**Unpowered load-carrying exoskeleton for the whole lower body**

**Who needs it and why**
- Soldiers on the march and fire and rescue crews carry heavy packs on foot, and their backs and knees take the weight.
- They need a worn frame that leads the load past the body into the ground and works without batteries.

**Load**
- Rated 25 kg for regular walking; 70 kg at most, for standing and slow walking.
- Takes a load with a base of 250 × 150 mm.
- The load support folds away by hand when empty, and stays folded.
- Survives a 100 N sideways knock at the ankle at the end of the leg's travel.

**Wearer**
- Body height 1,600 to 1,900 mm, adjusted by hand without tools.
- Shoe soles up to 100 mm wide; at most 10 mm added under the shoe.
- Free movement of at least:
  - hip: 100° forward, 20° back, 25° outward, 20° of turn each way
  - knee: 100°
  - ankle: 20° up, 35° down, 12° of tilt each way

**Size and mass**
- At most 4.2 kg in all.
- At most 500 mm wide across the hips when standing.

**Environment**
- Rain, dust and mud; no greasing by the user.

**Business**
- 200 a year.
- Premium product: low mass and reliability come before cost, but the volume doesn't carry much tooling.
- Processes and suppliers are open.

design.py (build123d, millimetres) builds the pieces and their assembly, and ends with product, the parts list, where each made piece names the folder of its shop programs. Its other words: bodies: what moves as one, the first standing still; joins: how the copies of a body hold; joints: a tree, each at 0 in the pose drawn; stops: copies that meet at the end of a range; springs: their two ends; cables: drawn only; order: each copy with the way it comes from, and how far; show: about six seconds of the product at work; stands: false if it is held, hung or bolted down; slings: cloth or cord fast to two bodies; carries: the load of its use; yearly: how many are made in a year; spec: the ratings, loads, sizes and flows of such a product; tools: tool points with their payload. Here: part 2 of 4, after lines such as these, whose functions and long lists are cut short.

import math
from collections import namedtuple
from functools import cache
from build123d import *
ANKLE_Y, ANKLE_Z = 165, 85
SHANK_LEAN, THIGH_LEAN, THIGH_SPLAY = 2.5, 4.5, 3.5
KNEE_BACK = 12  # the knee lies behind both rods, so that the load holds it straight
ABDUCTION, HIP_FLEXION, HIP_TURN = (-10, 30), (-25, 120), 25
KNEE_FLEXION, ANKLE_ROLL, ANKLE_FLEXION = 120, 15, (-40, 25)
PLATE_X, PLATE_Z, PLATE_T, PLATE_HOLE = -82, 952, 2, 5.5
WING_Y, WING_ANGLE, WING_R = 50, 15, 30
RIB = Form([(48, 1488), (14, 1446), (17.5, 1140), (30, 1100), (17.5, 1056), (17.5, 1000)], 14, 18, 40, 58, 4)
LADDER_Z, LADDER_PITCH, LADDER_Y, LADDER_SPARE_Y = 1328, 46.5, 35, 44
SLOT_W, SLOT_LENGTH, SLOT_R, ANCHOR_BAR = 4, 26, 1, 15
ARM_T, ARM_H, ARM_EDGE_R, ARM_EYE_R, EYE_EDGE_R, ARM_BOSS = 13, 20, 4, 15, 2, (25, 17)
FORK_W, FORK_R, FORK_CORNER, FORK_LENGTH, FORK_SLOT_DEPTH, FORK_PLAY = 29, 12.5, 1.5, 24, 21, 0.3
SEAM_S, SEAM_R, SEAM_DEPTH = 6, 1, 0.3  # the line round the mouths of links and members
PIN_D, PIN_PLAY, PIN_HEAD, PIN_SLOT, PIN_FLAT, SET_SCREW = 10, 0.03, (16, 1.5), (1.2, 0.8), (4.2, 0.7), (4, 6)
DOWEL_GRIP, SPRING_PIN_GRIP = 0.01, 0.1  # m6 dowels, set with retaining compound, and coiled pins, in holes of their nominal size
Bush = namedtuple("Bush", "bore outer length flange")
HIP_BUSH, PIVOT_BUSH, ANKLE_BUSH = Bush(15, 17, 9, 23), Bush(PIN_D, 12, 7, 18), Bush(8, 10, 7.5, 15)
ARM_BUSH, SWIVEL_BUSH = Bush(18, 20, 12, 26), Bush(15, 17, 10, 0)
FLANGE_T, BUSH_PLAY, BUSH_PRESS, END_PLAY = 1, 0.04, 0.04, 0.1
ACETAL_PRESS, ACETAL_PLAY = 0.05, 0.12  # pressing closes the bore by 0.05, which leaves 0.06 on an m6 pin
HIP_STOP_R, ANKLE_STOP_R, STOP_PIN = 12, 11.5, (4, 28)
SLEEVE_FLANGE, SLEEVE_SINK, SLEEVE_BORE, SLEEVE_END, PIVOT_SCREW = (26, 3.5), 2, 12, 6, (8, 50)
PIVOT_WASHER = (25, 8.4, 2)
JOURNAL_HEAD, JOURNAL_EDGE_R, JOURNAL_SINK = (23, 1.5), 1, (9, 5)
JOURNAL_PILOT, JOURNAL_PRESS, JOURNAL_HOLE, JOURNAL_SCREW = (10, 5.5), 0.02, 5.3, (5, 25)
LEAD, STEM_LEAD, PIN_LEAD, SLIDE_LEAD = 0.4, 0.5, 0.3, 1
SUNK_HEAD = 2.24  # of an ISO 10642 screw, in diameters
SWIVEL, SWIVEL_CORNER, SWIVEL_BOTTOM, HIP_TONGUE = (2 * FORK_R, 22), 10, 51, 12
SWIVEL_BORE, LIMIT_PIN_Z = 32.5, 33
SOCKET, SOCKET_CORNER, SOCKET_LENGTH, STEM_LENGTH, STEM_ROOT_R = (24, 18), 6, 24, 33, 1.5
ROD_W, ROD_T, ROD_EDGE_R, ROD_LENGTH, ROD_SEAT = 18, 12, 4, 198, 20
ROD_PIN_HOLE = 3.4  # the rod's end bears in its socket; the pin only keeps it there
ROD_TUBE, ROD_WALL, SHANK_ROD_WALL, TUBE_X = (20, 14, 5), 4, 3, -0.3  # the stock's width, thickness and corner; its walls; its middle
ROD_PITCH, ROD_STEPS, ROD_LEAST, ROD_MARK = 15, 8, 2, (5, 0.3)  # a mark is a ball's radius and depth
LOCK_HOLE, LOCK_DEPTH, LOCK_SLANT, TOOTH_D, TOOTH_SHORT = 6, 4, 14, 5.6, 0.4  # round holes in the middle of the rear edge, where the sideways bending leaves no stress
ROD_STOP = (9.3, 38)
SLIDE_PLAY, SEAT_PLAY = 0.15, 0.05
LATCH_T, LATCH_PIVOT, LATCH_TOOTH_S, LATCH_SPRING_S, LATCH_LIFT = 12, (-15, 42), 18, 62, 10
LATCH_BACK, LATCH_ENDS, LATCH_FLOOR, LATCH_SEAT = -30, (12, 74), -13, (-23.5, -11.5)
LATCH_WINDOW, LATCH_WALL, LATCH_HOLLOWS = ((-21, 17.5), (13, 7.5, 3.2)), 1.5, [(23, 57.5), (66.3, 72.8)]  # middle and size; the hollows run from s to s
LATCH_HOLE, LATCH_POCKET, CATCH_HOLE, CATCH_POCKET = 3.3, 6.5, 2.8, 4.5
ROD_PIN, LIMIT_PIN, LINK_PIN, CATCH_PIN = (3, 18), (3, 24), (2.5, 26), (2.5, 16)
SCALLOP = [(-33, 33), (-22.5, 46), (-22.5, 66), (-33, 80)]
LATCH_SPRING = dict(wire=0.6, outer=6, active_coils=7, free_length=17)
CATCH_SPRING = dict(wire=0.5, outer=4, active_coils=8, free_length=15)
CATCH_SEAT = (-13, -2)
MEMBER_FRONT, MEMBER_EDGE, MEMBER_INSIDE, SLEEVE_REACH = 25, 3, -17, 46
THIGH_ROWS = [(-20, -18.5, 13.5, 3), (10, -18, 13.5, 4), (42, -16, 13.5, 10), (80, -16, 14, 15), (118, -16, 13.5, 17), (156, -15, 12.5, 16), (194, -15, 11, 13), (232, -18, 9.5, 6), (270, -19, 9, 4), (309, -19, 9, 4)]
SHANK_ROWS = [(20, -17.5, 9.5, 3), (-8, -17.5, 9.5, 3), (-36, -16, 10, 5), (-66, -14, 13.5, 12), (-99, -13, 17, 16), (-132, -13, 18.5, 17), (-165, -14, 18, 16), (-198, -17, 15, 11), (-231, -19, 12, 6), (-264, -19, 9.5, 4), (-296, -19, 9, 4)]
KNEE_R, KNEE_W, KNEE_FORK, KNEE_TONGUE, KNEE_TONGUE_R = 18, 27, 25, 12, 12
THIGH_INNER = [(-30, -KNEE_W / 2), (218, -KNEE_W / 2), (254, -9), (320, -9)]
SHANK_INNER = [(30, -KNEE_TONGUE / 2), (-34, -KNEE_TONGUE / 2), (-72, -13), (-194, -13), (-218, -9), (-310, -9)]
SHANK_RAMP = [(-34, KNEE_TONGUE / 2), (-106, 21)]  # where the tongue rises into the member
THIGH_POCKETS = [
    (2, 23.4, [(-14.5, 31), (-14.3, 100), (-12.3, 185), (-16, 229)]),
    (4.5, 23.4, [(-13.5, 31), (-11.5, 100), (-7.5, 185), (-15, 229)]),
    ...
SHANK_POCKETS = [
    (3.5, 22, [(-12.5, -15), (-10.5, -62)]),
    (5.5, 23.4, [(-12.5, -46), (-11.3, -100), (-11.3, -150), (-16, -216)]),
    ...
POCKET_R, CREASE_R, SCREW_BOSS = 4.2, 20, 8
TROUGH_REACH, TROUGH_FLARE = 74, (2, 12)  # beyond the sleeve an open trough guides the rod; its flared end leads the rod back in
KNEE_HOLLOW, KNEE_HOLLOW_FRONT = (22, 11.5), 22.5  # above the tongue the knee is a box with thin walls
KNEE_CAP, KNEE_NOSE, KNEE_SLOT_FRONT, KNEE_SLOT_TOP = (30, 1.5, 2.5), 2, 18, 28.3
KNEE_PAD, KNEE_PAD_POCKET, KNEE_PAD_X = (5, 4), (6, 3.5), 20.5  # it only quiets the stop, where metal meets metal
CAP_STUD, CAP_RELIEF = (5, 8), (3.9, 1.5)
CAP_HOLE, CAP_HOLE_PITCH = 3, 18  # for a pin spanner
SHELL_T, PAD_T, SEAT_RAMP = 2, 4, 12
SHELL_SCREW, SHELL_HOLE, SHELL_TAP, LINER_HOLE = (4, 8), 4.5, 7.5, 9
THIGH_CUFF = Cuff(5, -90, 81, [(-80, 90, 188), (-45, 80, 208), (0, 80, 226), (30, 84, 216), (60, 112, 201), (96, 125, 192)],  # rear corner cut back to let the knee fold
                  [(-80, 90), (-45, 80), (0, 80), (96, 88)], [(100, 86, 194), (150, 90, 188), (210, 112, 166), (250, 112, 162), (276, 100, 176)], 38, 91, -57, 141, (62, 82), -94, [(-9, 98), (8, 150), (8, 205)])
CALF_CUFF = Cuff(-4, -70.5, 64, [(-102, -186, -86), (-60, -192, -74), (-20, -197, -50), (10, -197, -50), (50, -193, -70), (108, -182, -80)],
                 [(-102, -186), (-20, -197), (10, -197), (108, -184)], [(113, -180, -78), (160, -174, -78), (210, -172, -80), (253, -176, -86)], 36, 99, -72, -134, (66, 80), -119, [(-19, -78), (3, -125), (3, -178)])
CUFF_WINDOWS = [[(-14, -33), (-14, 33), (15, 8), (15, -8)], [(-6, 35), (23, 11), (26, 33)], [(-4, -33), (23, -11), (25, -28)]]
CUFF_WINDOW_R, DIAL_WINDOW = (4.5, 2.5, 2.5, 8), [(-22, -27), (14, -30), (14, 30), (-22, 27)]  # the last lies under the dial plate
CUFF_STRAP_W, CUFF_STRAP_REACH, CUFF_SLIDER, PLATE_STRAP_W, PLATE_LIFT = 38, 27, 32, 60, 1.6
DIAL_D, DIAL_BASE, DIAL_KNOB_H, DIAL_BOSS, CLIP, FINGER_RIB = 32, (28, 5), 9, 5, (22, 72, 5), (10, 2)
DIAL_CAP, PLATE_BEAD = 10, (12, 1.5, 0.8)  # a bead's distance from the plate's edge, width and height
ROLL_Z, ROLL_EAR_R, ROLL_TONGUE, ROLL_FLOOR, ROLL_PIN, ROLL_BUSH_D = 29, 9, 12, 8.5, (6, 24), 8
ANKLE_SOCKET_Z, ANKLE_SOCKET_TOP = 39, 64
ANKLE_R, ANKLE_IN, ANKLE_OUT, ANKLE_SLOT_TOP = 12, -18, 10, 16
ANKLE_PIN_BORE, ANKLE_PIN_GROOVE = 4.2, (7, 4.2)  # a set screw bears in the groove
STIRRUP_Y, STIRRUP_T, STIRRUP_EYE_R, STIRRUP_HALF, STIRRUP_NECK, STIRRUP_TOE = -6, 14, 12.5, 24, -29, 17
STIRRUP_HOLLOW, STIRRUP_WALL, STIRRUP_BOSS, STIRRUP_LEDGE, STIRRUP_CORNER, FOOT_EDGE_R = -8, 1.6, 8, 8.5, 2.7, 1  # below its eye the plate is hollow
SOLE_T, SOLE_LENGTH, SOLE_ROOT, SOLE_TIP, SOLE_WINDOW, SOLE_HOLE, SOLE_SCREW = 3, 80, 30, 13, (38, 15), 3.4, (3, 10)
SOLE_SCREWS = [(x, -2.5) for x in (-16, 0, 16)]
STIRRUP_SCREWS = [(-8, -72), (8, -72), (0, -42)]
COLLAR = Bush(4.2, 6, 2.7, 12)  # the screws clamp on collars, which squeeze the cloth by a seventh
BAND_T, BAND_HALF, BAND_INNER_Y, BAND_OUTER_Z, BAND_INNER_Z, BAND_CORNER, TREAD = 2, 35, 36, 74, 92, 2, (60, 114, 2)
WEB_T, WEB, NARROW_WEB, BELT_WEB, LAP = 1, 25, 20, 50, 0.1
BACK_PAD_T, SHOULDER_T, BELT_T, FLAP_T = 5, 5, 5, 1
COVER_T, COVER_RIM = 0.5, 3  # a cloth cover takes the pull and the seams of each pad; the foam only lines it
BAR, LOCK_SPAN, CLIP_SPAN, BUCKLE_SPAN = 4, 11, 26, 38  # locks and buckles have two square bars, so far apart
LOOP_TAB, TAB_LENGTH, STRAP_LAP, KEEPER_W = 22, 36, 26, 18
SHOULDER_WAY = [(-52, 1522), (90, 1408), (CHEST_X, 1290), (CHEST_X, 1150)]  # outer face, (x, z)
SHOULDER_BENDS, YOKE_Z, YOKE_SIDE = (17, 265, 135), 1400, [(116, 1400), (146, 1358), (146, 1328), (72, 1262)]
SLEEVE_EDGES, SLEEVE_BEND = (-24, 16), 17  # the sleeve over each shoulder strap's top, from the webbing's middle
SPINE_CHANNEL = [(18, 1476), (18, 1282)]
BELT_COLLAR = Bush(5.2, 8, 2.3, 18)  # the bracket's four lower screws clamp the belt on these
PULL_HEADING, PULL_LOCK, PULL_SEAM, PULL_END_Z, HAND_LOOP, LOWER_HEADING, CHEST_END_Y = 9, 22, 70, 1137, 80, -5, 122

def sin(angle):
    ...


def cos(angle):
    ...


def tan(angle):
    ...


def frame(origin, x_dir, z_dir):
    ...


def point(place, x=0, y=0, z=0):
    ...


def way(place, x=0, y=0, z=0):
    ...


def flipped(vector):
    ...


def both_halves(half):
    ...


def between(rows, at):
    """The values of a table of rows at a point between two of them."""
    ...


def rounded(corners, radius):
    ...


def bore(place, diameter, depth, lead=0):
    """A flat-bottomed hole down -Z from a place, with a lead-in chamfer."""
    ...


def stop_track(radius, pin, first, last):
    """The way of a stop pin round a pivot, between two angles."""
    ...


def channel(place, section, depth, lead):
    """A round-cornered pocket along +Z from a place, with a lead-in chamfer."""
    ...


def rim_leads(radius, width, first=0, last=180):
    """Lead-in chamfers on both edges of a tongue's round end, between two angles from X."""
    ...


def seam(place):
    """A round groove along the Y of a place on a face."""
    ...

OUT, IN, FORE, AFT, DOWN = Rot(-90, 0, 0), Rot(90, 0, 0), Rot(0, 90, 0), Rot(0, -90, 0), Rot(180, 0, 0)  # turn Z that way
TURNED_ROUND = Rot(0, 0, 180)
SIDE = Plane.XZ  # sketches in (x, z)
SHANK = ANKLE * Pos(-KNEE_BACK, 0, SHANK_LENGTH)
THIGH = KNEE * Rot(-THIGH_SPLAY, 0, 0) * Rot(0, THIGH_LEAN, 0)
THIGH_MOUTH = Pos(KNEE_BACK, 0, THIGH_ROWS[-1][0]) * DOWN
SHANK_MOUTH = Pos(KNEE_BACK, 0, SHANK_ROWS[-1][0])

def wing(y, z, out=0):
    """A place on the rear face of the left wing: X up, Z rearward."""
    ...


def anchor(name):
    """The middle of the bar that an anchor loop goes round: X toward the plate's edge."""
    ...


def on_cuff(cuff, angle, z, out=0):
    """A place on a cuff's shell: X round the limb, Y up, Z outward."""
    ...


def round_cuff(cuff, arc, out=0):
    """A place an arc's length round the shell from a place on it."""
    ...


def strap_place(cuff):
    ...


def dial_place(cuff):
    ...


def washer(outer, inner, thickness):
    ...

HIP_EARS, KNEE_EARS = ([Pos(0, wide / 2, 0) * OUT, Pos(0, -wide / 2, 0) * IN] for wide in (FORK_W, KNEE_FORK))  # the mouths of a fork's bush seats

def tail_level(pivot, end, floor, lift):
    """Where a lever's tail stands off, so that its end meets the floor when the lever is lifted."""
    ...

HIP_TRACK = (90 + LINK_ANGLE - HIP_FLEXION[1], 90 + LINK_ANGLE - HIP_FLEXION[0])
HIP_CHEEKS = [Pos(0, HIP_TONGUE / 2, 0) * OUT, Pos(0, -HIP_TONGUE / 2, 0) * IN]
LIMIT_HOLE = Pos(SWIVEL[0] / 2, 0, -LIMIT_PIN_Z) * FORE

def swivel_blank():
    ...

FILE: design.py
def make_swivel_body():
    with BuildPart() as body:
        add(swivel_blank())
        add(rim_leads(FORK_R, HIP_TONGUE, 0, HIP_TRACK[0]) + rim_leads(HIP_STOP_R - (STOP_PIN[0] + END_PLAY) / 2, HIP_TONGUE, HIP_TRACK[0]), mode=Mode.SUBTRACT)
        add([bore(cheek, JOURNAL_PILOT[0], HIP_TONGUE, PIN_LEAD) for cheek in HIP_CHEEKS], mode=Mode.SUBTRACT)
        add(bore(Pos(0, 0, -SWIVEL_BOTTOM) * DOWN, SWIVEL_BUSH.outer, SWIVEL_BORE, LEAD), mode=Mode.SUBTRACT)
        add(bore(LIMIT_HOLE, LIMIT_PIN[0], SWIVEL[0], PIN_LEAD), mode=Mode.SUBTRACT)
    return body.part


ROD_POCKET = (ROD_W + 2 * SEAT_PLAY, ROD_T + 2 * SEAT_PLAY, ROD_EDGE_R)
STEM_D = HIP_BUSH.bore - PIN_PLAY
LIMIT_Z = SWIVEL_BOTTOM + FLANGE_T - LIMIT_PIN_Z
LIMIT_SLOT = (STEM_D * sin(HIP_TURN + math.degrees(math.asin((LIMIT_PIN[0] + SPRING_PIN_GRIP) / STEM_D))) + 0.1, 3.4)


def make_swivel_stem():
    with BuildPart() as stem:
        with BuildSketch():
            RectangleRounded(*SOCKET, SOCKET_CORNER)
        extrude(amount=-SOCKET_LENGTH)
        with BuildSketch(SIDE) as section:
            Polygon((0, -1), (SOCKET[1] / 2, -1), (SOCKET[1] / 2, 0), (STEM_D / 2, 0), (STEM_D / 2, STEM_LENGTH - STEM_LEAD), (STEM_D / 2 - STEM_LEAD, STEM_LENGTH), (0, STEM_LENGTH), align=None)
            fillet(section.vertices().sort_by_distance((STEM_D / 2, 0))[0], STEM_ROOT_R)
        revolve(axis=Axis.Z)
        add(channel(Pos(0, 0, -SOCKET_LENGTH), ROD_POCKET, ROD_SEAT, STEM_LEAD), mode=Mode.SUBTRACT)
        with BuildSketch(Plane.YZ):
            with Locations((0, LIMIT_Z)):
                SlotOverall(*LIMIT_SLOT)
        extrude(amount=STEM_D, both=True, mode=Mode.SUBTRACT)
        add(bore(Pos(0, SOCKET[1] / 2, ROD_SEAT / 2 - SOCKET_LENGTH) * OUT, ROD_PIN[0], SOCKET[1], PIN_LEAD), mode=Mode.SUBTRACT)
    return stem.part


# ---- Turned pieces: half sections as (radius, z)
def turned(section, *rounds):
    """Rounds are (corner, radius)."""
    with BuildPart() as piece:
        with BuildSketch(SIDE) as half:
            Polygon(*section, align=None)
            for corner, radius in rounds:
                fillet(half.vertices().sort_by_distance(corner)[0], radius)
        revolve(axis=Axis.Z)
    return piece.part


def bush_section(bush, play, press):
    """A turned bush that stands down from its flange's underside, at z = 0."""
    inner, r, lead, length = (bush.bore + play) / 2, (bush.outer + press) / 2, PIN_LEAD, bush.length - FLANGE_T * bool(bush.flange)
    top = [(r, 0), (bush.flange / 2, 0), (bush.flange / 2, FLANGE_T), (inner + lead, FLANGE_T), (inner, FLANGE_T - lead)] if bush.flange else [(r, 0), (inner + lead, 0), (inner, -lead)]
    return [(inner, -length), (r - lead, -length), (r, lead - length), *top]


ROLL_BUSH_SECTION = bush_section(Bush(ROLL_PIN[0], ROLL_BUSH_D, ROLL_TONGUE, 0), ACETAL_PLAY, ACETAL_PRESS)
COLLAR_SECTION = bush_section(COLLAR, 0, 0)
BELT_COLLAR_SECTION = bush_section(BELT_COLLAR, 0, 0)
SLEEVE_D, SLEEVE_LENGTH = ARM_BUSH.bore - PIN_PLAY, SLEEVE_FLANGE[1] + ARM_T + ARM_BOSS[1] + 2 * FLANGE_T + END_PLAY
JOURNAL_LENGTH = (FORK_W - HIP_TONGUE + END_PLAY) / 2 + FLANGE_T
JOURNAL_TOP = JOURNAL_LENGTH + JOURNAL_HEAD[1]
ANKLE_PIN_D, ANKLE_W, ANKLE_SLOT = ANKLE_BUSH.bore - PIN_PLAY, ANKLE_OUT - ANKLE_IN, STIRRUP_T + 2 * (FLANGE_T + END_PLAY)
ANKLE_EAR = (ANKLE_OUT + STIRRUP_Y + ANKLE_SLOT / 2) / 2  # the middle of the knuckle's outer ear
PIN_LENGTH, PIN_THREAD, PIN_BORE = KNEE_FORK + 2 * FLANGE_T + END_PLAY, 10, (4.2, 23)
PIN_FLAT_X = (PIN_D - PIN_PLAY) / 2 - PIN_FLAT[1]


def make_roll_bush():
    return turned(ROLL_BUSH_SECTION)


def make_stirrup_collar():
    return turned(COLLAR_SECTION)


def make_belt_collar():
    return turned(BELT_COLLAR_SECTION)


def make_pivot_sleeve():
    """The hip arm's axle. It stands on its flange, and its hard anodising runs in the arm's bushes."""
    r, rim, t, end, step = SLEEVE_D / 2, SLEEVE_FLANGE[0] / 2 - SEAT_PLAY, SLEEVE_FLANGE[1], SLEEVE_LENGTH, SLEEVE_LENGTH - SLEEVE_END
    hollow, hole = SLEEVE_BORE / 2, PIVOT_WASHER[1] / 2
    return turned([(hollow, 0), (rim - PIN_LEAD, 0), (rim, PIN_LEAD), (rim, t), (r, t), (r, end - STEM_LEAD), (r - STEM_LEAD, end), (hole, end), (hole, step + (hollow - hole) / tan(59)), (hollow, step)], ((r, t), STEM_ROOT_R))


def make_pivot_washer():
    return washer(*PIVOT_WASHER)


def journal(hole):
    """A stub axle of the hip, on its shoulder at z = 0. Its head runs on the bush's flange."""
    pilot, end, r, head = (JOURNAL_PILOT[0] + JOURNAL_PRESS) / 2, -JOURNAL_PILOT[1], STEM_D / 2, JOURNAL_HEAD[0] / 2
    return turned([(hole / 2, end), (pilot - PIN_LEAD, end), (pilot, end + PIN_LEAD), (pilot, 0), (r, 0), (r, JOURNAL_LENGTH), (head, JOURNAL_LENGTH), (head, JOURNAL_TOP), (hole / 2, JOURNAL_TOP)], ((head, JOURNAL_TOP), JOURNAL_EDGE_R))


def make_outer_journal():
    with BuildPart() as piece:
        add(journal(JOURNAL_HOLE))
        add(bore(Pos(0, 0, JOURNAL_TOP), *JOURNAL_SINK), mode=Mode.SUBTRACT)
    return piece.part


def make_inner_journal():
    return journal(JOURNAL_SCREW[0])  # M5


def make_ankle_pin():
    r, hole, neck = ANKLE_PIN_D / 2, ANKLE_PIN_BORE / 2, ANKLE_PIN_GROOVE[0] / 2
    first, last = (ANKLE_EAR - ANKLE_IN + s * ANKLE_PIN_GROOVE[1] / 2 for s in (-1, 1))
    return turned([(hole, 0), (r - PIN_LEAD, 0), (r, PIN_LEAD), (r, first), (neck, first), (neck, last), (r, last), (r, ANKLE_W - PIN_LEAD), (r - PIN_LEAD, ANKLE_W), (hole, ANKLE_W)])


def make_pivot_pin():
    r, (head, t), hole, floor = (PIN_D - PIN_PLAY) / 2, PIN_HEAD, PIN_BORE[0] / 2, PIN_BORE[1] - PIN_LENGTH
    with BuildPart() as pin:
        add(turned([(0, floor + hole / tan(59)), (hole, floor), (hole, PIN_THREAD - PIN_LENGTH), (2.5, PIN_THREAD - PIN_LENGTH), (2.5, -PIN_LENGTH),  # M5
                    (r - STEM_LEAD, -PIN_LENGTH), (r, STEM_LEAD - PIN_LENGTH), (r, 0), (head / 2, 0), (head / 2, t - LEAD), (head / 2 - LEAD, t), (0, t)]))
        with Locations((0, 0, t)):  # a screwdriver turns the flat toward its set screw
            Box(2 * head, PIN_SLOT[0], 2 * PIN_SLOT[1], mode=Mode.SUBTRACT)
        with Locations((PIN_FLAT_X, 0, -PIN_LENGTH / 2)):
            Box(PIN_D, PIN_D, PIN_FLAT[0], align=(Align.MIN, Align.CENTER, Align.CENTER), mode=Mode.SUBTRACT)
    return pin.part


def coil(spring, fitted):
    with BuildPart() as piece:
        with BuildSketch():
            Circle(spring["outer"] / 2)
            Circle(spring["outer"] / 2 - spring["wire"], mode=Mode.SUBTRACT)
        extrude(amount=fitted)
    return piece.part


def make_latch_spring():
    return coil(LATCH_SPRING, LATCH_SEAT[1] - LATCH_SEAT[0])


def make_catch_spring():
    return coil(CATCH_SPRING, CATCH_SEAT[1] - CATCH_SEAT[0])


# ---- Legs
ROD_MOUTH = ROD_SEAT + ROD_LEAST  # where the member's mouth stands on the rod at the shortest setting
ROD_TRAVEL = ROD_STEPS * ROD_PITCH
ROD_MARKS = [ROD_MOUTH + LATCH_TOOTH_S + (k - 0.5) * ROD_PITCH for k in range(ROD_STEPS + 2)]
# The floor of a lock hole, Z out of it. It slants so that the load passes through the latch's pivot.
LOCK = Pos((LOCK_DEPTH - ROD_W) / 2, 0, 0) * Rot(0, -90 - LOCK_SLANT, 0) * Pos(0, 0, -LOCK_DEPTH / 2)
ROD_LOCKS = [Pos(0, 0, ROD_MOUTH + LATCH_TOOTH_S + k * ROD_PITCH) * LOCK for k in range(ROD_STEPS + 1)]


def length_rod(wall):
    (ball, deep), (wide, thick, corner) = ROD_MARK, ROD_TUBE
    with BuildPart() as rod:
        with BuildSketch():
            RectangleRounded(ROD_W, ROD_T, ROD_EDGE_R)
        extrude(amount=ROD_LENGTH)
        chamfer(rod.faces().sort_by(Axis.Z)[-1].edges(), SLIDE_LEAD)
        chamfer(rod.faces().sort_by(Axis.Z)[0].edges(), STEM_LEAD)
        with BuildSketch():
            with Locations((TUBE_X, 0)):
                RectangleRounded(wide - 2 * wall, thick - 2 * wall, corner - wall)
        extrude(amount=ROD_LENGTH, mode=Mode.SUBTRACT)
        add([bore(floor * DOWN, LOCK_HOLE, 2 * LOCK_DEPTH) for floor in ROD_LOCKS], mode=Mode.SUBTRACT)
        with BuildSketch(SIDE):
            with Locations((ROD_STOP[0], ROD_MOUTH + ROD_STOP[1] + ROD_TRAVEL / 2)):
                SlotCenterToCenter(ROD_TRAVEL - 0.2, 3.4, rotation=90)
            with Locations((0, ROD_SEAT / 2)):
                Circle(ROD_PIN_HOLE / 2)
        extrude(amount=ROD_T, both=True, mode=Mode.SUBTRACT)
        with Locations(*[(0, side * (ROD_T / 2 + ball - deep), s) for s in ROD_MARKS for side in (1, -1)]):
            Sphere(ball, mode=Mode.SUBTRACT)
    return rod.part


def make_rod():
    return length_rod(ROD_WALL)


def make_shank_rod():
    return length_rod(SHANK_ROD_WALL)


LATCH_TAIL = tail_level(LATCH_PIVOT, LATCH_ENDS[1], LATCH_FLOOR, LATCH_LIFT)
LATCH_HEEL = LATCH_ENDS[0] + 1  # it rests on the rod's edge, so that only the tooth's flank bears
TOOTH_TIP = Pos(0, 0, LATCH_TOOTH_S) * LOCK * Pos(0, 0, TOOTH_SHORT) * DOWN
TOOTH_LENGTH = -point(TOOTH_TIP.inverse(), -ROD_W / 2, 0, LATCH_HEEL).Z


def latch_hollows():
    """Outlines of the hollows before and behind the spring, each on its floor."""
    outlines = []
    for (first, last), back in zip(LATCH_HOLLOWS, (LATCH_WALL, 2 * LATCH_WALL)):
        with BuildSketch(Plane((LATCH_BACK + back, 0, (first + last) / 2), x_dir=(0, 0, 1), z_dir=(1, 0, 0))) as outline:
            RectangleRounded(last - first, LATCH_T - 2 * LATCH_WALL, 2.7)
        outlines.append(outline.sketch)
    return outlines


def make_length_latch():
    s, (nose, end), rest, face, r = LATCH_PIVOT[1], LATCH_ENDS, -ROD_W / 2, -ROD_W / 2 - 2.5, TOOTH_D / 2
    with BuildPart() as latch:
        with BuildSketch(SIDE) as outline:
            Polygon((LATCH_BACK, nose), (rest, nose), (rest, LATCH_HEEL), (face, LATCH_HEEL + (rest - face) / tan(LOCK_SLANT)), (face, s + 4), (LATCH_TAIL, s + 11), (LATCH_TAIL, end), (LATCH_BACK, end), align=None)
            fillet(outline.vertices().group_by(Axis.X)[0], 4)
            with Locations(LATCH_PIVOT):
                Circle(LATCH_HOLE / 2, mode=Mode.SUBTRACT)
            with Locations(LATCH_WINDOW[0]):
                RectangleRounded(*LATCH_WINDOW[1], mode=Mode.SUBTRACT)
        extrude(amount=LATCH_T / 2, both=True)
        add(TOOTH_TIP * turned([(0, 0), (0, -TOOTH_LENGTH - 1), (r, -TOOTH_LENGTH - 1), (r, -STEM_LEAD), (r - STEM_LEAD, 0)]))
        extrude([hollow.face() for hollow in latch_hollows()], -LATCH_BACK, mode=Mode.SUBTRACT)
        add(bore(Pos(LATCH_TAIL, 0, LATCH_SPRING_S) * FORE, LATCH_POCKET, LATCH_TAIL - LATCH_SEAT[0]), mode=Mode.SUBTRACT)
    return latch.part


def strut(rows):
    """A member's outside, lofted; its inner face is cut afterwards."""
    with BuildPart() as body:
        for z, rear, out, facet in rows:
            corners = [(rear, MEMBER_INSIDE), (MEMBER_FRONT, MEMBER_INSIDE), (MEMBER_FRONT, out - MEMBER_EDGE), (MEMBER_FRONT - MEMBER_EDGE, out), (rear + facet, out), (rear, out - 0.65 * facet)]
            add(Pos(0, 0, z) * rounded(corners, 0.8 * MEMBER_EDGE))
        loft()
    return body.part


def member_blank(rows, inner, cuff, outer=()):
    """The strut between its inner and outer lines, with the seat for the cuff's shell."""
    low, high = min(edge[1] for edge in cuff.edges) - 1, max(edge[2] for edge in cuff.edges) + 1
    with BuildPart() as body:
        add(strut(rows))
        with BuildSketch(Plane.YZ) as inside:
            Polygon(*[(y, z) for z, y in inner], (-30, inner[-1][0]), (-30, inner[0][0]), align=None)
            fillet(inside.vertices().sort_by(Axis.Y)[2:-2], CREASE_R)
        extrude(amount=40, both=True, mode=Mode.SUBTRACT)
        if outer:
            with BuildSketch(Plane.YZ) as outside:
                Polygon(*[(y, z) for z, y in outer], (outer[-1][1], inner[0][0]), (outer[0][1], inner[0][0]), align=None)
                fillet(outside.vertices().sort_by(Axis.Y)[1], CREASE_R)
            extrude(amount=40, both=True, mode=Mode.SUBTRACT)
        r, run = cuff.radius, 10 / tan(SEAT_RAMP)
        with Locations((cuff.x, cuff.y, 0)):
            add(turned([(0, low - run), (r - 10, low - run), (r, low), (r, high), (r - 10, high + run), (0, high + run)]), rotation=(0, 0, -90), mode=Mode.SUBTRACT)
    return body.part


def member_pockets(pockets, mouth, cuff):
    """Outlines of the hollow's terraces and of the rod's trough, each on its floor. A boss for each shell screw stands out from the nearer wall."""
    outlines, half = [], ROD_CHANNEL[0] / 2
    for floor, front, rear in pockets:
        with BuildSketch(SIDE.offset(-floor)) as outline:
            add(rounded([*rear, (front, rear[-1][1]), (front, rear[0][1])], 1))
            for x, _, z in [point(place, z=-SHELL_TAP / 2) for place in shell_screws(cuff)]:
                SlotCenterPoint((x + math.copysign(MEMBER_FRONT, x), z), (x, z), SCREW_BOSS, mode=Mode.SUBTRACT)
            offset(amount=-POCKET_R)
            offset(amount=POCKET_R)
        outlines.append(outline.sketch)
    with BuildSketch(SIDE.offset(-ROD_CHANNEL[1] / 2)) as trough:
        sides = both_halves([(half, SLEEVE_REACH - POCKET_R), (half, TROUGH_REACH), (half + TROUGH_FLARE[0], TROUGH_REACH + TROUGH_FLARE[1])])
        add(rounded([(KNEE_BACK + x, point(mouth, z=s).Z) for x, s in sides], POCKET_R))
    return outlines + [trough.sketch]


def shell_screws(cuff, out=0):
    """Places on the shell, Z toward the limb."""
    return [on_cuff(cuff, angle, z, out) * DOWN for angle, z in cuff.screws]


def rolled(cuff, edges, first, last, out, thickness, corner=7):
    """Sheet rolled round a cuff from one angle to another; edges gives its lower and upper z at an angle."""
    count = round((last - first) / 8)
    with BuildPart() as sheet:
        for k in range(count + 1):
            angle = first + (last - first) * k / count
            low, high = (sum(z) / 3 for z in zip(*(edges(angle + a) for a in (-10, 0, 10))))
            back = corner * ((k in (0, count)) + (k in (1, count - 1)) / 7)
            rim = ((low + back, out - thickness - 1), (low + back, out + 1), (high - back, out + 1), (high - back, out - thickness - 1))
            add(Face(Wire.make_polygon([on_cuff(cuff, angle, z, off).position for z, off in rim])))
        loft()
        with BuildSketch(Plane((cuff.x, cuff.y, 0), x_dir=way(on_cuff(cuff, first - 10, 0), z=1), z_dir=(0, 0, 1))):
            Circle(cuff.radius + out)
            Circle(cuff.radius + out - thickness, mode=Mode.SUBTRACT)
        extrude(amount=300, both=True, mode=Mode.INTERSECT)
    return sheet.part


def shell_span(cuff):
    return cuff.edges[0][0], cuff.edges[-1][0]


def shell(cuff):
    """The half shell that cups the limb."""
    middle = on_cuff(cuff, cuff.window, sum(between(cuff.edges, cuff.window)) / 2 + 3)
    with BuildPart() as body:
        add(rolled(cuff, lambda angle: between(cuff.edges, angle), *shell_span(cuff), 0, SHELL_T))
        for place, window, radius in zip([middle] * len(CUFF_WINDOWS) + [dial_place(cuff)], CUFF_WINDOWS + [DIAL_WINDOW], CUFF_WINDOW_R):
            loft([place * Pos(0, 0, out) * rounded([(x * (1 + out / cuff.radius), y) for x, y in window], radius) for out in (1, -10)], ruled=True, mode=Mode.SUBTRACT)
        for place, width in ((strap_place(cuff) * round_cuff(cuff, -CUFF_STRAP_REACH), CUFF_STRAP_W), (dial_place(cuff) * round_cuff(cuff, plate_slot(cuff)), PLATE_STRAP_W)):
            with BuildSketch(Plane(place)):
                SlotOverall(width + 5, SLOT_W, rotation=90)
            extrude(amount=8, both=True, mode=Mode.SUBTRACT)
        add([bore(place, SHELL_HOLE, 3 * SHELL_T) for place in shell_screws(cuff, -2 * SHELL_T)], mode=Mode.SUBTRACT)
    return body.part


@cache
def make_left_thigh_shell():
    return shell(THIGH_CUFF)


def make_right_thigh_shell():
    return mirror(make_left_thigh_shell(), Plane.XZ)


@cache
def make_left_calf_shell():
    return shell(CALF_CUFF)


def make_right_calf_shell():
    return mirror(make_left_calf_shell(), Plane.XZ)


def plate_slot(cuff):
    return cuff.plate[0] / 2 + 9


ROD_CHANNEL = (ROD_W + 2 * SLIDE_PLAY, ROD_T + 2 * SLIDE_PLAY, ROD_EDGE_R + SLIDE_PLAY)
LATCH_ROOM = LATCH_T + 2 * SLIDE_PLAY


def latch_pockets():
    """Outlines of the latch's two pockets, each on its floor: for the tail, and for the tooth."""
    outlines = []
    for floor, end in ((LATCH_FLOOR, LATCH_ENDS[1] + 3.5), (-5, LATCH_PIVOT[1] + 10)):
        nose = LATCH_ENDS[0] - 2.5
        with BuildSketch(Plane((floor, 0, (nose + end) / 2), x_dir=(0, 0, 1), z_dir=(-1, 0, 0))) as outline:
            RectangleRounded(end - nose, LATCH_ROOM, 3.2)
        outlines.append(outline.sketch)
    return outlines


def scallop():
    """The finger's way to the latch."""
    return Solid.extrude(SIDE.offset(30) * rounded([*SCALLOP, (-45, 52)], 5), (0, 60, 0))


@cache
def rod_housing():
    """What the rod, its latch and the spring take out of a member."""
    with BuildPart() as room:
        add(channel(Location(), ROD_CHANNEL, SLEEVE_REACH, SLIDE_LEAD))
        extrude([outline.face() for outline in latch_pockets()], 30)
        add(bore(Pos(LATCH_FLOOR - 1, 0, LATCH_SPRING_S) * AFT, LATCH_POCKET, LATCH_SEAT[1] - LATCH_FLOOR + 1))
    return room.part


def member_pins(mouth):
    """The mouths of the latch's and the stop's pin holes, on a member's inner face."""
    return [Pos(point(mouth, x, 0, s)) * Pos(0, THIGH_INNER[-1][1], 0) * IN for x, s in (LATCH_PIVOT, ROD_STOP)]


def member_seam(mouth):
    return Pos(point(mouth, -KNEE_BACK, 0, SEAM_S)) * Pos(0, THIGH_ROWS[-1][2], 0) * OUT * Rot(0, 0, 90)


def member_cuts(mouth, cuff):
    """The rod's housing, the seam, and the holes for pins and for the shell's M4 screws."""
    pins = [bore(place, ROD_PIN[0], 25, PIN_LEAD) for place in member_pins(mouth)]
    return [mouth * rod_housing(), seam(member_seam(mouth)), *pins, *[bore(place * Pos(0, 0, 1), SHELL_SCREW[0], SHELL_TAP + 1) for place in shell_screws(cuff)]]


KNEE_SLOT = KNEE_TONGUE + 2 * FORK_PLAY
THIGH_KNEE = THIGH.inverse() * SHANK
KNEE_PAD_AT, KNEE_SET_SCREW = Pos(KNEE_PAD_X, 0, KNEE_NOSE), Pos(-KNEE_TONGUE_R, 0, 0) * AFT
KNEE_SEATS = (KNEE_CAP[0] + 0.4, PIVOT_BUSH.flange + 1)  # outside for the cap, inside for the pin's head


@cache
def thigh_blank():
    with BuildPart() as member:
        add(member_blank(THIGH_ROWS, THIGH_INNER, THIGH_CUFF))
        with BuildSketch(SIDE):
            Polygon((-30, -30), (40, -30), (40, 0), (-30, 0), align=None)
            with BuildSketch(mode=Mode.PRIVATE) as end:
                Circle(KNEE_R + 0.5)
                Polygon((0, -1), (MEMBER_FRONT + 1, -1), (MEMBER_FRONT + 1, 5), (0, 5), align=None)
                make_hull()
            add(end.sketch, mode=Mode.SUBTRACT)
        extrude(amount=30, both=True, mode=Mode.SUBTRACT)
        add(THIGH_MOUTH * scallop(), mode=Mode.SUBTRACT)
    return member.part


def knee_slots():
    """Outlines of the knee's slot, each on its floor. The front floor stops the straight leg, the rear one the folded leg."""
    outlines = []
    for floor, front in ((KNEE_NOSE, 40), (KNEE_SLOT_TOP, KNEE_SLOT_FRONT)):
        with BuildSketch(Plane(THIGH_KNEE * Pos(front, 0, floor) * DOWN)) as outline:
            RectangleRounded(front + 32, KNEE_SLOT, 5.2, align=(Align.MAX, Align.CENTER))
        outlines.append(outline.sketch)
    return outlines


def knee_hollow():
    """Its outline, on its front wall."""
    middle = KNEE_SLOT_TOP - KNEE_HOLLOW[1] / 2
    with BuildSketch(Plane(THIGH_KNEE * Pos(KNEE_HOLLOW_FRONT, middle * tan(THIGH_SPLAY), middle) * AFT)) as outline:
        RectangleRounded(*KNEE_HOLLOW, POCKET_R, rotation=90)
    return outline.sketch

@cache
def make_left_thigh_member():
    with BuildPart() as member:
        add(thigh_blank())
        for outline in [*member_pockets(THIGH_POCKETS, THIGH_MOUTH, THIGH_CUFF), *knee_slots(), knee_hollow()]:
            extrude(outline, 60, mode=Mode.SUBTRACT)
        add(member_cuts(THIGH_MOUTH, THIGH_CUFF), mode=Mode.SUBTRACT)
        for ear, seat in zip(KNEE_EARS, KNEE_SEATS):
            add([bore(THIGH_KNEE * ear * Pos(0, 0, 5), seat, 5), bore(THIGH_KNEE * ear, PIVOT_BUSH.outer, KNEE_FORK / 2, LEAD)], mode=Mode.SUBTRACT)
    return member.part


def make_right_thigh_member():
    return mirror(make_left_thigh_member(), Plane.XZ)


@cache
def shank_blank():
    with BuildPart() as member:
        add(member_blank(SHANK_ROWS, SHANK_INNER, CALF_CUFF, SHANK_RAMP))
        with BuildSketch(SIDE) as end:
            Polygon((-30, -22), (-KNEE_TONGUE_R, -4), (-KNEE_TONGUE_R, 0), (0, 0), (0, KNEE_NOSE), (40, KNEE_NOSE), (40, 30), (-30, 30), align=None)
            Circle(KNEE_TONGUE_R, mode=Mode.SUBTRACT)
            fillet([end.vertices().sort_by_distance(corner)[0] for corner in ((KNEE_TONGUE_R, KNEE_NOSE), (-KNEE_TONGUE_R, -4))], POCKET_R)
        extrude(amount=30, both=True, mode=Mode.SUBTRACT)
        add(SHANK_MOUTH * scallop(), mode=Mode.SUBTRACT)
    return member.part


@cache
def make_left_shank_member():
    with BuildPart() as member:
        add(shank_blank())
        for outline in member_pockets(SHANK_POCKETS, SHANK_MOUTH, CALF_CUFF):
            extrude(outline, 60, mode=Mode.SUBTRACT)
        add(member_cuts(SHANK_MOUTH, CALF_CUFF), mode=Mode.SUBTRACT)
        add([bore(Pos(0, -KNEE_TONGUE / 2, 0) * IN, PIN_D, KNEE_TONGUE, LEAD), bore(KNEE_PAD_AT, *KNEE_PAD_POCKET), *rim_leads(KNEE_TONGUE_R, KNEE_TONGUE, 35, 145)], mode=Mode.SUBTRACT)
        add(bore(KNEE_SET_SCREW, SET_SCREW[0], KNEE_TONGUE_R), mode=Mode.SUBTRACT)  # M4
    return member.part


def make_right_shank_member():
    return mirror(make_left_shank_member(), Plane.XZ)


CAP_TOP = sum(KNEE_CAP[1:])
CAP_DOME_R = (KNEE_CAP[0] ** 2 / 4 + KNEE_CAP[2] ** 2) / (2 * KNEE_CAP[2])
CAP_HOLES = [Pos(0, s * CAP_HOLE_PITCH / 2, 0) * DOWN for s in (1, -1)]


def make_knee_cap():
    """It screws into the knee's pin, and runs on the outer bush's flange."""
    r, rim, (d, length), (neck, wide) = KNEE_CAP[0] / 2, KNEE_CAP[1], CAP_STUD, CAP_RELIEF
    with BuildPart() as cap:
        with BuildSketch(SIDE):
            with BuildLine():
                Polyline((0, CAP_TOP), (0, -length), (d / 2 - STEM_LEAD, -length), (d / 2, STEM_LEAD - length), (d / 2, -wide), (neck / 2, -wide), (neck / 2, 0), (r, 0), (r, rim))  # M5
                TangentArc((0, CAP_TOP), (r, rim), tangent=(1, 0))
            make_face()
        revolve(axis=Axis.Z)
        add([bore(place, CAP_HOLE, CAP_TOP) for place in CAP_HOLES], mode=Mode.SUBTRACT)
    return cap.part


def make_knee_pad():
    with BuildPart() as pad:
        Cylinder(KNEE_PAD[0] / 2, KNEE_PAD[1], align=(Align.CENTER, Align.CENTER, Align.MIN))
    return pad.part


def dial_plate(cuff):
    long, high = cuff.plate
    r = cuff.radius + PLATE_LIFT
    with BuildPart() as plate:
        with BuildSketch(SIDE):
            with Locations((0, -cuff.radius)):
                Circle(r + SHELL_T)
                Circle(r, mode=Mode.SUBTRACT)
        extrude(amount=high, both=True)
        for s in (1, -1):  # a bead along each edge
            with BuildSketch(SIDE.offset(s * (high / 2 - PLATE_BEAD[0]))):
                with Locations((0, -cuff.radius)):
                    Circle(r + SHELL_T + PLATE_BEAD[2])
            extrude(amount=PLATE_BEAD[1] / 2, both=True)
        outline = [(long / 2, high / 2 - 4), (2, high / 2), (-long / 2, high / 2 - 9)]
        extrude(rounded(outline + [(x, -y) for x, y in reversed(outline)], 8), 25, both=True, mode=Mode.INTERSECT)
        with Locations((6, 0, PLATE_LIFT + 0.5)):  # the dial's seat
            Cone(DIAL_BASE[0] / 2 + 4, DIAL_BASE[0] / 2 + 1, DIAL_BOSS - 2, align=(Align.CENTER, Align.CENTER, Align.MIN))
        with Locations(round_cuff(cuff, 6, PLATE_LIFT + 0.8) * Pos(0, 0, -2.5)):
            Cylinder(DIAL_BASE[0] / 2 + 3.5, 6)
        with Locations(*[lace_guide(cuff, s) for s in (1, -1)]):
            Box(8, 7, 9)
            with Locations(Pos(0, 0, 2) * FORE):
                Cylinder(1.5, 8, mode=Mode.SUBTRACT)
        with BuildSketch(Plane(lace_guide(cuff, 0))):  # the finger rib between the guides
            Circle(FINGER_RIB[0])
            Circle(FINGER_RIB[0] - FINGER_RIB[1], mode=Mode.SUBTRACT)
            split(bisect_by=Plane.YZ)
        extrude(amount=FINGER_RIB[1], both=True)
        with Locations(Pos(0, 0, -cuff.radius) * OUT):
            Cylinder(r, 2 * high, mode=Mode.SUBTRACT)
    return plate.part


def lace_guide(cuff, side):
    return round_cuff(cuff, 7 - cuff.plate[0] / 2, PLATE_LIFT + SHELL_T) * Pos(0, side * 22, 0)


DIAL_SEAT = Pos(6, 0, PLATE_LIFT + DIAL_BOSS - 1.5)


def make_thigh_dial_plate():
    return dial_plate(THIGH_CUFF)


def make_calf_dial_plate():
    return dial_plate(CALF_CUFF)


# ---- Ankle
def make_ankle_socket():
    half = SOCKET[1] / 2
    toe = ROLL_Z - (ROLL_FLOOR - 0.05) / cos(ANKLE_ROLL)
    with BuildPart() as socket:
        with BuildSketch(Plane.XY.offset(ANKLE_SOCKET_Z)):
            RectangleRounded(*SOCKET, SOCKET_CORNER)
        extrude(amount=ANKLE_SOCKET_TOP - ANKLE_SOCKET_Z)
        with BuildSketch(Plane.YZ) as tongue:  # its two lower faces are the stops of the roll
            Polygon((half, ANKLE_SOCKET_Z), (-half, ANKLE_SOCKET_Z), (-half, toe + half * tan(ANKLE_ROLL)), (0, toe), (half, toe + half * tan(ANKLE_ROLL)), align=None)
            fillet(tongue.vertices().sort_by(Axis.Y)[0], ROLL_FLOOR - 0.5)
        extrude(amount=ROLL_TONGUE / 2, both=True)
        add(channel(Pos(0, 0, ANKLE_SOCKET_TOP) * DOWN, ROD_POCKET, ROD_SEAT, STEM_LEAD), mode=Mode.SUBTRACT)
        add(bore(Pos(ROLL_TONGUE / 2, 0, ROLL_Z) * FORE, ROLL_BUSH_D, ROLL_TONGUE, LEAD), mode=Mode.SUBTRACT)
        add(bore(Pos(0, half, ANKLE_SOCKET_TOP - ROD_SEAT / 2) * OUT, ROD_PIN[0], SOCKET[1], PIN_LEAD), mode=Mode.SUBTRACT)
    return socket.part


ROLL_SLOT = ROLL_TONGUE + 3 * END_PLAY
ANKLE_SET_SCREW = Pos(0, ANKLE_EAR, -ANKLE_R) * DOWN


def make_ankle_knuckle():
    floor, top = ROLL_Z - ROLL_FLOOR, ROLL_Z + ROLL_EAR_R
    with BuildPart() as knuckle:
        with BuildSketch(Plane.YZ) as outline:
            Polygon((ANKLE_IN, -ANKLE_R), (ANKLE_OUT, -ANKLE_R), (ANKLE_OUT, floor), (ROLL_EAR_R, ROLL_Z), (-ROLL_EAR_R, ROLL_Z), (ANKLE_IN, floor - 3), align=None)
            with Locations((0, ROLL_Z)):
                Circle(ROLL_EAR_R)
            with Locations((STIRRUP_Y, ANKLE_SLOT_TOP)):
                RectangleRounded(ANKLE_SLOT, 50, 3.2, align=(Align.CENTER, Align.MAX), mode=Mode.SUBTRACT)
            with Locations((STIRRUP_Y, -ANKLE_R)):  # lead-in
                RegularPolygon(ANKLE_SLOT / 2 + SLIDE_LEAD, 4, mode=Mode.SUBTRACT)
        extrude(amount=ANKLE_R, both=True)
        with BuildSketch(SIDE):
            Circle(ANKLE_R)
            Rectangle(2 * ANKLE_R, 50, align=(Align.CENTER, Align.MIN))
            with Locations((0, floor)):
                Rectangle(ROLL_SLOT, 50, align=(Align.CENTER, Align.MIN), mode=Mode.SUBTRACT)
            with Locations((0, top)):  # lead-in
                RegularPolygon(ROLL_SLOT / 2 + SLIDE_LEAD, 4, mode=Mode.SUBTRACT)
        extrude(amount=30, both=True, mode=Mode.INTERSECT)
        add(bore(Pos(ANKLE_R, 0, ROLL_Z) * FORE, ROLL_PIN[0], 2 * ANKLE_R, PIN_LEAD), mode=Mode.SUBTRACT)
        add([bore(Pos(0, ANKLE_IN, z) * IN, d, ANKLE_W, PIN_LEAD) for z, d in ((0, ANKLE_BUSH.bore), (ANKLE_STOP_R, STOP_PIN[0]))], mode=Mode.SUBTRACT)
        add(bore(ANKLE_SET_SCREW, SET_SCREW[0], ANKLE_R), mode=Mode.SUBTRACT)  # M4
    return knuckle.part


STIRRUP_BOTTOM, STIRRUP_FACE = TREAD[2] + BAND_T + SOLE_T - ANKLE_Z, STIRRUP_T / 2
SOLE_TAPS, SOLE_TAP = [Pos(x, y, STIRRUP_BOTTOM) * DOWN for x, y in SOLE_SCREWS], STIRRUP_LEDGE


def stirrup_outline(inset=0, top=0, sill=0):
    """The stirrup plate below its eye."""
    half = [(STIRRUP_EYE_R - inset, top), (STIRRUP_EYE_R - inset, STIRRUP_NECK), (STIRRUP_HALF - inset, STIRRUP_BOTTOM + STIRRUP_TOE), (STIRRUP_HALF - inset, STIRRUP_BOTTOM + sill)]
    return both_halves(half)[::-1]


def stirrup_pockets():
    """Outlines of the hollow's two terraces, each on its floor. The deeper one leaves a ledge for the sole plate's screws."""
    outlines = []
    for floor, sill in ((STIRRUP_LEDGE, SOLE_T), (STIRRUP_WALL, STIRRUP_LEDGE)):
        with BuildSketch(SIDE.offset(STIRRUP_T / 2 - floor)) as pocket:
            add(rounded(stirrup_outline(STIRRUP_WALL, STIRRUP_HOLLOW, sill), 1))
            with Locations(*STIRRUP_SCREWS):
                Circle(STIRRUP_BOSS / 2, mode=Mode.SUBTRACT)
            offset(amount=-STIRRUP_CORNER)
            offset(amount=STIRRUP_CORNER)
        outlines.append(pocket.sketch)
    return outlines


@cache
def make_left_stirrup_plate():
    up = 90 - SHANK_LEAN
    with BuildPart() as plate:
        with BuildSketch(SIDE.offset(STIRRUP_T / 2)) as outline:
            Polygon(*stirrup_outline(), align=None)
            fillet(outline.vertices().filter_by_position(Axis.Y, STIRRUP_BOTTOM + 1, -1), 6)
            fillet(outline.vertices().group_by(Axis.Y)[0], SOLE_T)
            Circle(STIRRUP_EYE_R)
        extrude(amount=-STIRRUP_T)
        fillet(plate.faces().sort_by(Axis.Y)[-1].edges(), FOOT_EDGE_R)
        chamfer(plate.faces().sort_by(Axis.Y)[0].edges(), SLIDE_LEAD)
        for pocket in stirrup_pockets():
            extrude(pocket, -STIRRUP_T, mode=Mode.SUBTRACT)
        add([bore(place, SOLE_SCREW[0], SOLE_TAP) for place in SOLE_TAPS], mode=Mode.SUBTRACT)  # M3
        with BuildSketch(SIDE):
            add(stop_track(ANKLE_STOP_R, STOP_PIN[0], up - ANKLE_FLEXION[1], up - ANKLE_FLEXION[0]))
            with Locations(*STIRRUP_SCREWS):
                Circle(4 / 2)  # M4
        extrude(amount=STIRRUP_T, both=True, mode=Mode.SUBTRACT)
        add([bore(Pos(0, s * STIRRUP_T / 2, 0) * turn, ANKLE_BUSH.outer, STIRRUP_T, LEAD) for s, turn in ((1, OUT), (-1, IN))], mode=Mode.SUBTRACT)
    return plate.part


def make_right_stirrup_plate():
    return mirror(make_left_stirrup_plate(), Plane.XZ)


def sole_blank():
    """It lies on z = 0 with its underside up; Y runs under the shoe."""
    heel = BAND_CORNER - STIRRUP_FACE
    with BuildPart() as sole:
        with BuildSketch():
            add(rounded(both_halves([(STIRRUP_HALF, heel), (STIRRUP_HALF, heel + SOLE_ROOT), (SOLE_TIP, heel + SOLE_LENGTH)]), 4))
            with Locations((0, heel + (SOLE_ROOT + SOLE_LENGTH) / 2)):
                SlotOverall(*SOLE_WINDOW, rotation=90, mode=Mode.SUBTRACT)
        extrude(amount=SOLE_T)
    return sole.part


def make_sole_plate():
    with BuildPart() as sole:
        add(sole_blank())
        with Locations(*[(x, -y, SOLE_T) for x, y in SOLE_SCREWS]):
            CounterSinkHole(SOLE_HOLE / 2, SUNK_HEAD * SOLE_SCREW[0] / 2, counter_sink_angle=90)  # ISO 10642, M3
    return sole.part


# ---- Webbing, foam and rubber: cut flat, then laid along their way
class Strip:
    """The way of a flat piece. Its flat runs along X from its start, underside at z = 0; a positive bend folds it up."""

    def __init__(self, start, thickness):
        self.start, self.t, self.x = start, thickness, 0
        self.bends, self.flats, self.spans = [], [start], [[0, 0]]

    def here(self, flat=-1, part=1.0):
        """A place on the middle line of one of the straight runs."""
        a, b = self.spans[flat]
        return self.flats[flat] * Pos(a + (b - a) * part, 0, 0)

    def k(self, radius):
        return 0.38 if radius <= self.t else 0.43 if radius <= 3 * self.t else 0.5

    def allowance(self, angle, radius):
        return math.radians(abs(angle)) * (radius + self.k(radius) * self.t)

    def turn(self, x, angle, radius, skew, part=1.0):
        """Where the flat lies once it has gone through this part of a bend."""
        line, centre = Pos(x, 0, 0) * Rot(0, 0, skew), self.t + radius if angle > 0 else -radius
        return line * Pos(0, 0, centre) * Rot(0, -angle * part, 0) * Pos(-self.allowance(angle, radius) * part, 0, -centre) * line.inverse()

    def run(self, length):
        self.x += length
        self.spans[-1][1] = self.x
        return self

    def bend(self, angle, radius, skew=0):
        self.bends.append((self.x, angle, radius, skew))
        self.flats.append(self.flats[-1] * self.turn(self.x, angle, radius, skew))
        self.x += self.allowance(angle, radius) / cos(skew)
        self.spans.append([self.x, self.x])
        return self

    def corner(self, ahead, angle, radius, skew):
        outer = radius + self.t * (angle > 0)
        return self.run(ahead - outer * tan(abs(angle) / 2) / cos(skew)).bend(angle, radius, skew)

    def via(self, *points, radius):
        """On to the first point, and from there through the others till it heads for the last."""
        for corner, goal in zip(points, points[1:]):
            own = self.here().inverse()
            ahead = point(own, *corner).X
            step = (point(own, *goal) - Vector(ahead, 0, 0)).normalized() - Vector(1, 0, 0)
            angle = 2 * math.degrees(math.atan(math.hypot(step.X, step.Y) / step.Z))
            self.corner(ahead, angle, radius, math.degrees(math.atan(step.Y / step.X)))
        return self

    def to(self, goal):
        return self.run(point(self.here().inverse(), *goal).X)

    def land(self, place, radius):
        """On until it meets the XY plane of a place."""
        seen = self.here().inverse() * place
        up = way(seen, z=1)
        angle = -math.copysign(math.degrees(math.acos(up.Z)), up.X)
        return self.corner(seen.position.dot(up) / up.X, angle, radius, math.degrees(math.atan(up.Y / up.X)))

    def hook(self, side, gap=3, back=12):
        """Round a bar and back; side 1 turns up."""
        return self.bend(90 * side, self.t).run(gap - 2 * self.t).bend(90 * side, self.t).run(back)

    @classmethod
    def from_bar(cls, place, tail):
        """Webbing that starts with a free end, goes round the bar over a place, and leaves along X under that end."""
        strip = cls(place * Pos(tail, 0, 2 * WEB_T + LAP) * Rot(0, 180, 0), WEB_T)
        return strip.run(tail - BAR).bend(-90, WEB_T).run(WEB_T).bend(90, WEB_T).run(BAR - 2 * WEB_T).hook(1, BAR + LAP, WEB_T)

    def round_bar(self, tail, wide=BAR):
        """Round the bar of a lock or buckle that stands here, and back on itself for a length."""
        self.bar, end, plane, before = self.here(), self.x - tail, self.flats[-1], list(zip(self.bends, self.flats))
        self.run(wide / 2 - WEB_T).hook(1, BAR + LAP, wide - 2 * WEB_T).bend(90, WEB_T).run(WEB_T).bend(-90, WEB_T)
        for (x, angle, radius, _), flat in reversed(before):
            if x > end:
                plane = flat
                self.land(plane * Pos(0, 0, 2 * WEB_T + LAP) * DOWN, radius - math.copysign(WEB_T + LAP, angle))
        self.tail_end = plane * Pos(end, 0, 0)
        return self.to(self.tail_end.position)

    def backward(self):
        """The same way, from its end."""
        strip = Strip(self.here() * TURNED_ROUND, self.t)
        for (_, _, radius, _), flat in reversed(list(zip(self.bends, self.flats))):
            strip.land(flat, radius)
        return strip.to(self.start.position)

    def lining(self, thickness):
        """The way of a layer on the inside of this one's bends."""
        strip = Strip(self.start * Pos(0, 0, self.t), thickness)
        for (_, _, radius, _), flat in zip(self.bends, self.flats[1:]):
            strip.land(flat * Pos(0, 0, self.t), radius - thickness)
        return strip.to(self.here().position)

    def in_flat(self, flat, spot):
        p = point(self.flats[flat].inverse(), *spot)
        return p.X, p.Y

    def webbing(self, width):
        return Face(Wire.make_polygon([(0, -width / 2), (self.x, -width / 2), (self.x, width / 2), (0, width / 2)]))

    def laid(self, flat):
        """The flat, folded along the way; the solid stands at the strip's start."""
        rest, parts = [flat], []
        for before, (x, angle, radius, skew) in zip(self.flats, self.bends):
            place, line, width = self.start.inverse() * before, Pos(x, 0, 0) * Rot(0, 0, skew), self.allowance(angle, radius)
            parts += [place * Solid.extrude(f, (0, 0, self.t)) for f in halved(rest, line, Keep.BOTTOM)]
            rest = halved(rest, line * Pos(width, 0, 0), Keep.TOP)
            count, cuts = 4 + round(abs(angle) / 20), []
            for k in range(count + 1):
                reach = Edge.make_line(point(line, width * k / count, -400), point(line, width * k / count, 400))
                ends = sorted((point(line.inverse(), *v) for wire in flat.wires() for v in wire.intersect(reach) or []), key=lambda p: p.Y)
                rims = [[point(line, p.X, p.Y, z) for p, z in ((a, 0), (b, 0), (b, self.t), (a, self.t))] for a, b in zip(ends[::2], ends[1::2])]
                cuts.append([place * self.turn(x, angle, radius, skew, k / count) * Wire.make_polygon(rim) for rim in rims])
            parts += [Solid.make_loft(sections) for sections in zip(*cuts)]
        parts += [self.start.inverse() * self.flats[-1] * Solid.extrude(f, (0, 0, self.t)) for f in rest]
        with BuildPart() as piece:
            add(parts[0].fuse(*parts[1:], tol=1e-4) if parts[1:] else parts[0])
        return piece.part


def halved(faces, line, keep):
    """What lies of some faces before a place's Y axis (BOTTOM), or beyond it (TOP)."""
    halves = [face.split(Plane(line * FORE), keep) for face in faces]
    return [face for half in halves if half for face in (half if isinstance(half, list) else half.faces())]


def strap(strip, width):
    return strip, strip.webbing(width)


def smooth(*sides):
    """A flat whose long sides are curves through rows of points."""
    edges = [Edge.make_spline([Vector(p) for p in side]) for side in sides]
    face = Face(Wire([edges[0], Edge.make_line(edges[0] @ 1, edges[1] @ 1), edges[1], Edge.make_line(edges[1] @ 0, edges[0] @ 0)]))
    face = face if face.normal_at().Z > 0 else -face
    return face.fillet_2d(3, face.vertices())


def pierced(face, *holes):
    return face.cut(*holes).face()


def sewn(pattern):
    strip, flat = pattern
    return strip.laid(flat)


def other_bar(strip, span):
    """Where a strap arrives at the second bar of the lock or buckle that a strip goes round."""
    return strip.bar * Pos(span, 0, 0) * TURNED_ROUND


def tab(width, bar=BAR):
    """Webbing doubled round a bar at the origin; both layers are sewn down."""
    return strap(Strip(Pos(-TAB_LENGTH, 0, 0), WEB_T).run(TAB_LENGTH).round_bar(TAB_LENGTH, bar), width)


@cache
def anchor_loop():
    """Webbing drawn snug round a bar of the back plate. Its ends meet in a tab beyond the plate's edge, where a needle is clear of the metal."""
    strip = Strip(Pos(ANCHOR_BAR / 2 + LOOP_TAB, 0, 0) * TURNED_ROUND, WEB_T).run(LOOP_TAB + ANCHOR_BAR)
    strip.bend(-180, PLATE_T / 2).run(ANCHOR_BAR).bend(-45, WEB_T).land(Pos(0, 0, -LAP) * DOWN, WEB_T)
    return strap(strip.to(strip.start.position), WEB)


def on_tab(name, heading, along):
    """A place on a strap that is sewn onto an anchor loop's tab; its heading is counted from the loop's X."""
    return anchor(name) * Pos((ANCHOR_BAR + LOOP_TAB) / 2, 0, WEB_T) * Rot(0, 0, heading) * Pos(along, 0, 0)


@cache
def ladder_loop():
    """Back-to-back hook-and-loop tape, sewn to the yoke. Its ends come through the plate and lap over the rib."""
    y, front = LADDER_Y - 1.5, PLATE_X + PLATE_T
    under, over = ([Vector(PLATE_X - out - lift, side, 0) for out, side in ((1.3, -y), (RIB.height, -10), (RIB.height, 10), (1.3, y))] for lift in (0, WEB_T + 5 * LAP))
    first, last, heading = (under[0] + under[1]) / 2, (over[2] + over[3] * 3) / 4, under[1] - under[0]
    strip = Strip(frame(first - heading / 4, heading, Vector(0, 0, 1).cross(heading)), WEB_T)
    return strap(strip.via(*under[1:], (front, y, 0), (front, -y, 0), *over, radius=WEB_T).to(last), WEB)


@cache
def strap_keeper():
    """An elastic band, sewn to a strap's spare end."""
    strip = Strip(Pos(0, 0, -WEB_T) * Rot(0, 0, 90), WEB_T).run(WEB / 2)
    return strap(strip.bend(180, WEB_T + LAP / 2).run(WEB).bend(180, WEB_T + LAP / 2).run(WEB / 2 - 2 * LAP), KEEPER_W)


def across_plate(thickness, out, z, reach):
    """The way of a sheet that lies across the back plate, from its right wing to its left one; its underside is out behind the plate."""
    corner = WING_Y + out * tan(WING_ANGLE / 2)
    left = wing(reach, z, out)
    strip = Strip(frame(flipped(left.position), (-sin(WING_ANGLE), cos(WING_ANGLE), 0), -flipped(way(left, z=1))), thickness)
    return strip.via((PLATE_X - out, -corner, z), (PLATE_X - out, corner, z), left.position, radius=WING_R - PLATE_T).to(left.position)


def cut_to(strip, half_outline, z, radius):
    """The flat of a piece that is alike left and right, from half its outline as (distance from the middle, z)."""
    up = way(strip.start, y=1).Z
    return rounded([(strip.x / 2 + u, (v - z) * up) for u, v in both_halves(half_outline)], radius)


@cache
def back_cover():
    """The yoke: both shoulder straps and the ladder loops are sewn to it."""
    strip = across_plate(COVER_T, -PLATE_T - WEB_T, YOKE_Z, 150)
    return strip, cut_to(strip, [(40, 1496), (82, 1508), (126, 1490), *YOKE_SIDE], YOKE_Z, 10)


@cache
def back_pad():
    """A channel down its middle clears the spine."""
    strip = back_cover()[0].lining(BACK_PAD_T)
    return strip, pierced(cut_to(strip, [(61, 1496), (61, 1428), (119, 1428), *YOKE_SIDE], YOKE_Z, 8), cut_to(strip, SPINE_CHANNEL, YOKE_Z, 15))


@cache
def handle():
    z = 1500
    strip = across_plate(3, WEB_T + 3, z, 85)
    middle, up = strip.x / 2, way(strip.start, y=1).Z
    top, under = ([(middle + u, (v - z) * up) for u, v in both_halves(half)] for half in ([(82, 1498), (70, 1516), (38, 1539), (14, 1545)], [(57, 1492), (52, 1510), (33, 1526), (12, 1532)]))
    return strip, smooth(top, under)


def shoulder_plane(k, out=0):
    """The outer face of the shoulder strap's k-th run: X down along it, Z toward the wearer."""
    (x0, z0), (x1, z1) = SHOULDER_WAY[k:k + 2]
    return frame((x0, 0, z0), (x1 - x0, 0, z1 - z0), (z1 - z0, 0, x0 - x1)) * Pos(0, 0, -out)


def on_shoulder(k, part, y):
    (x0, z0), (x1, z1) = SHOULDER_WAY[k:k + 2]
    return Vector(x0 + (x1 - x0) * part, y, z0 + (z1 - z0) * part)


def shoulder_flat(strip, rim):
    rows = [(0, 0.3, 68, 138), (0, 0.75, 62, 132), (1, 0.5, 64, 128), (2, 0.55, 80, 136), (2, 1, 100, 138)]
    inner, outer = ([strip.in_flat(k + 1, on_shoulder(k, part, edge[side] + rim - 2 * rim * side)) for k, part, *edge in rows] for side in (0, 1))
    side = math.copysign(28 - rim, outer[0][1] - inner[0][1])
    return strip, smooth([(0, -side), (50, -side), *inner], [(0, side), (50, side), *outer])


@cache
def shoulder_cover():
    strip = Strip(wing(93, 1430, -PLATE_T - WEB_T - COVER_T) * DOWN, COVER_T)
    for k, radius in enumerate(SHOULDER_BENDS):
        strip.land(shoulder_plane(k), radius)
    return shoulder_flat(strip, COVER_RIM)


@cache
def shoulder_strap():
    return shoulder_flat(shoulder_cover()[0].lining(SHOULDER_T), 0)


@cache
def shoulder_webbing():
    """Sewn down the middle of the shoulder strap, it carries the chest strap and the lower lock."""
    strip = Strip(frame(on_shoulder(0, 0.62, 89), on_shoulder(0, 1, 95) - on_shoulder(0, 0.62, 89), way(shoulder_plane(0), z=-1)), WEB_T)
    for k in (1, 2):
        strip.land(shoulder_plane(k) * DOWN, SHOULDER_BENDS[k] + COVER_T)
    return strap(strip.run(strip.here().position.Z - SHOULDER_WAY[-1][1] - 2), WEB)


@cache
def shoulder_sleeve():
    """It covers the webbing's upper end, and ends in a cross seam at the collarbone."""
    webbing = shoulder_webbing()[0]
    straight, angle, radius, skew = webbing.bends[0]
    strip = Strip(webbing.start * Pos(0, 0, WEB_T), COVER_T).run(straight).bend(math.copysign(SLEEVE_BEND, angle), radius + WEB_T, skew).run(6)
    return strip, rounded([(x, y) for x, sides in ((0, SLEEVE_EDGES), (strip.x, SLEEVE_EDGES[::-1])) for y in sides], 1)


FLAP_CLIP = on_tab("top", PULL_HEADING, -14) * TURNED_ROUND


@cache
def lace_tab():
    """An eye at each end: one round the clip's bar, one for the flap's lace."""
    return strap(Strip.from_bar(FLAP_CLIP * Pos(CLIP_SPAN, 0, 0), 12).run(25).round_bar(12), WEB)


@cache
def top_strap():
    """Sewn to the top loop, with the flap's clip on its rear end and the pull strap's lock on its front end."""
    strip = Strip.from_bar(FLAP_CLIP * TURNED_ROUND, LOOP_TAB).land(shoulder_plane(0) * DOWN, 3)
    return strap(strip.run(PULL_LOCK).round_bar(PULL_LOCK - 1), WEB)


@cache
def pull_strap():
    """Sewn to the shoulder strap, it runs up round the lock's bar and down to a hand loop: a pull draws the plate in."""
    strip = Strip(other_bar(top_strap()[0], LOCK_SPAN) * Pos(-PULL_SEAM, 0, 0), WEB_T).run(PULL_SEAM).round_bar(PULL_SEAM)
    strip.land(shoulder_plane(1, 6), 220).land(shoulder_plane(2, 14), 140)
    strip.run(strip.here().position.Z - PULL_END_Z)
    return strap(strip.hook(-1, 6, HAND_LOOP - 40).bend(-15, 10).land(shoulder_plane(2, 14 + LAP) * DOWN, 10).run(25), WEB)
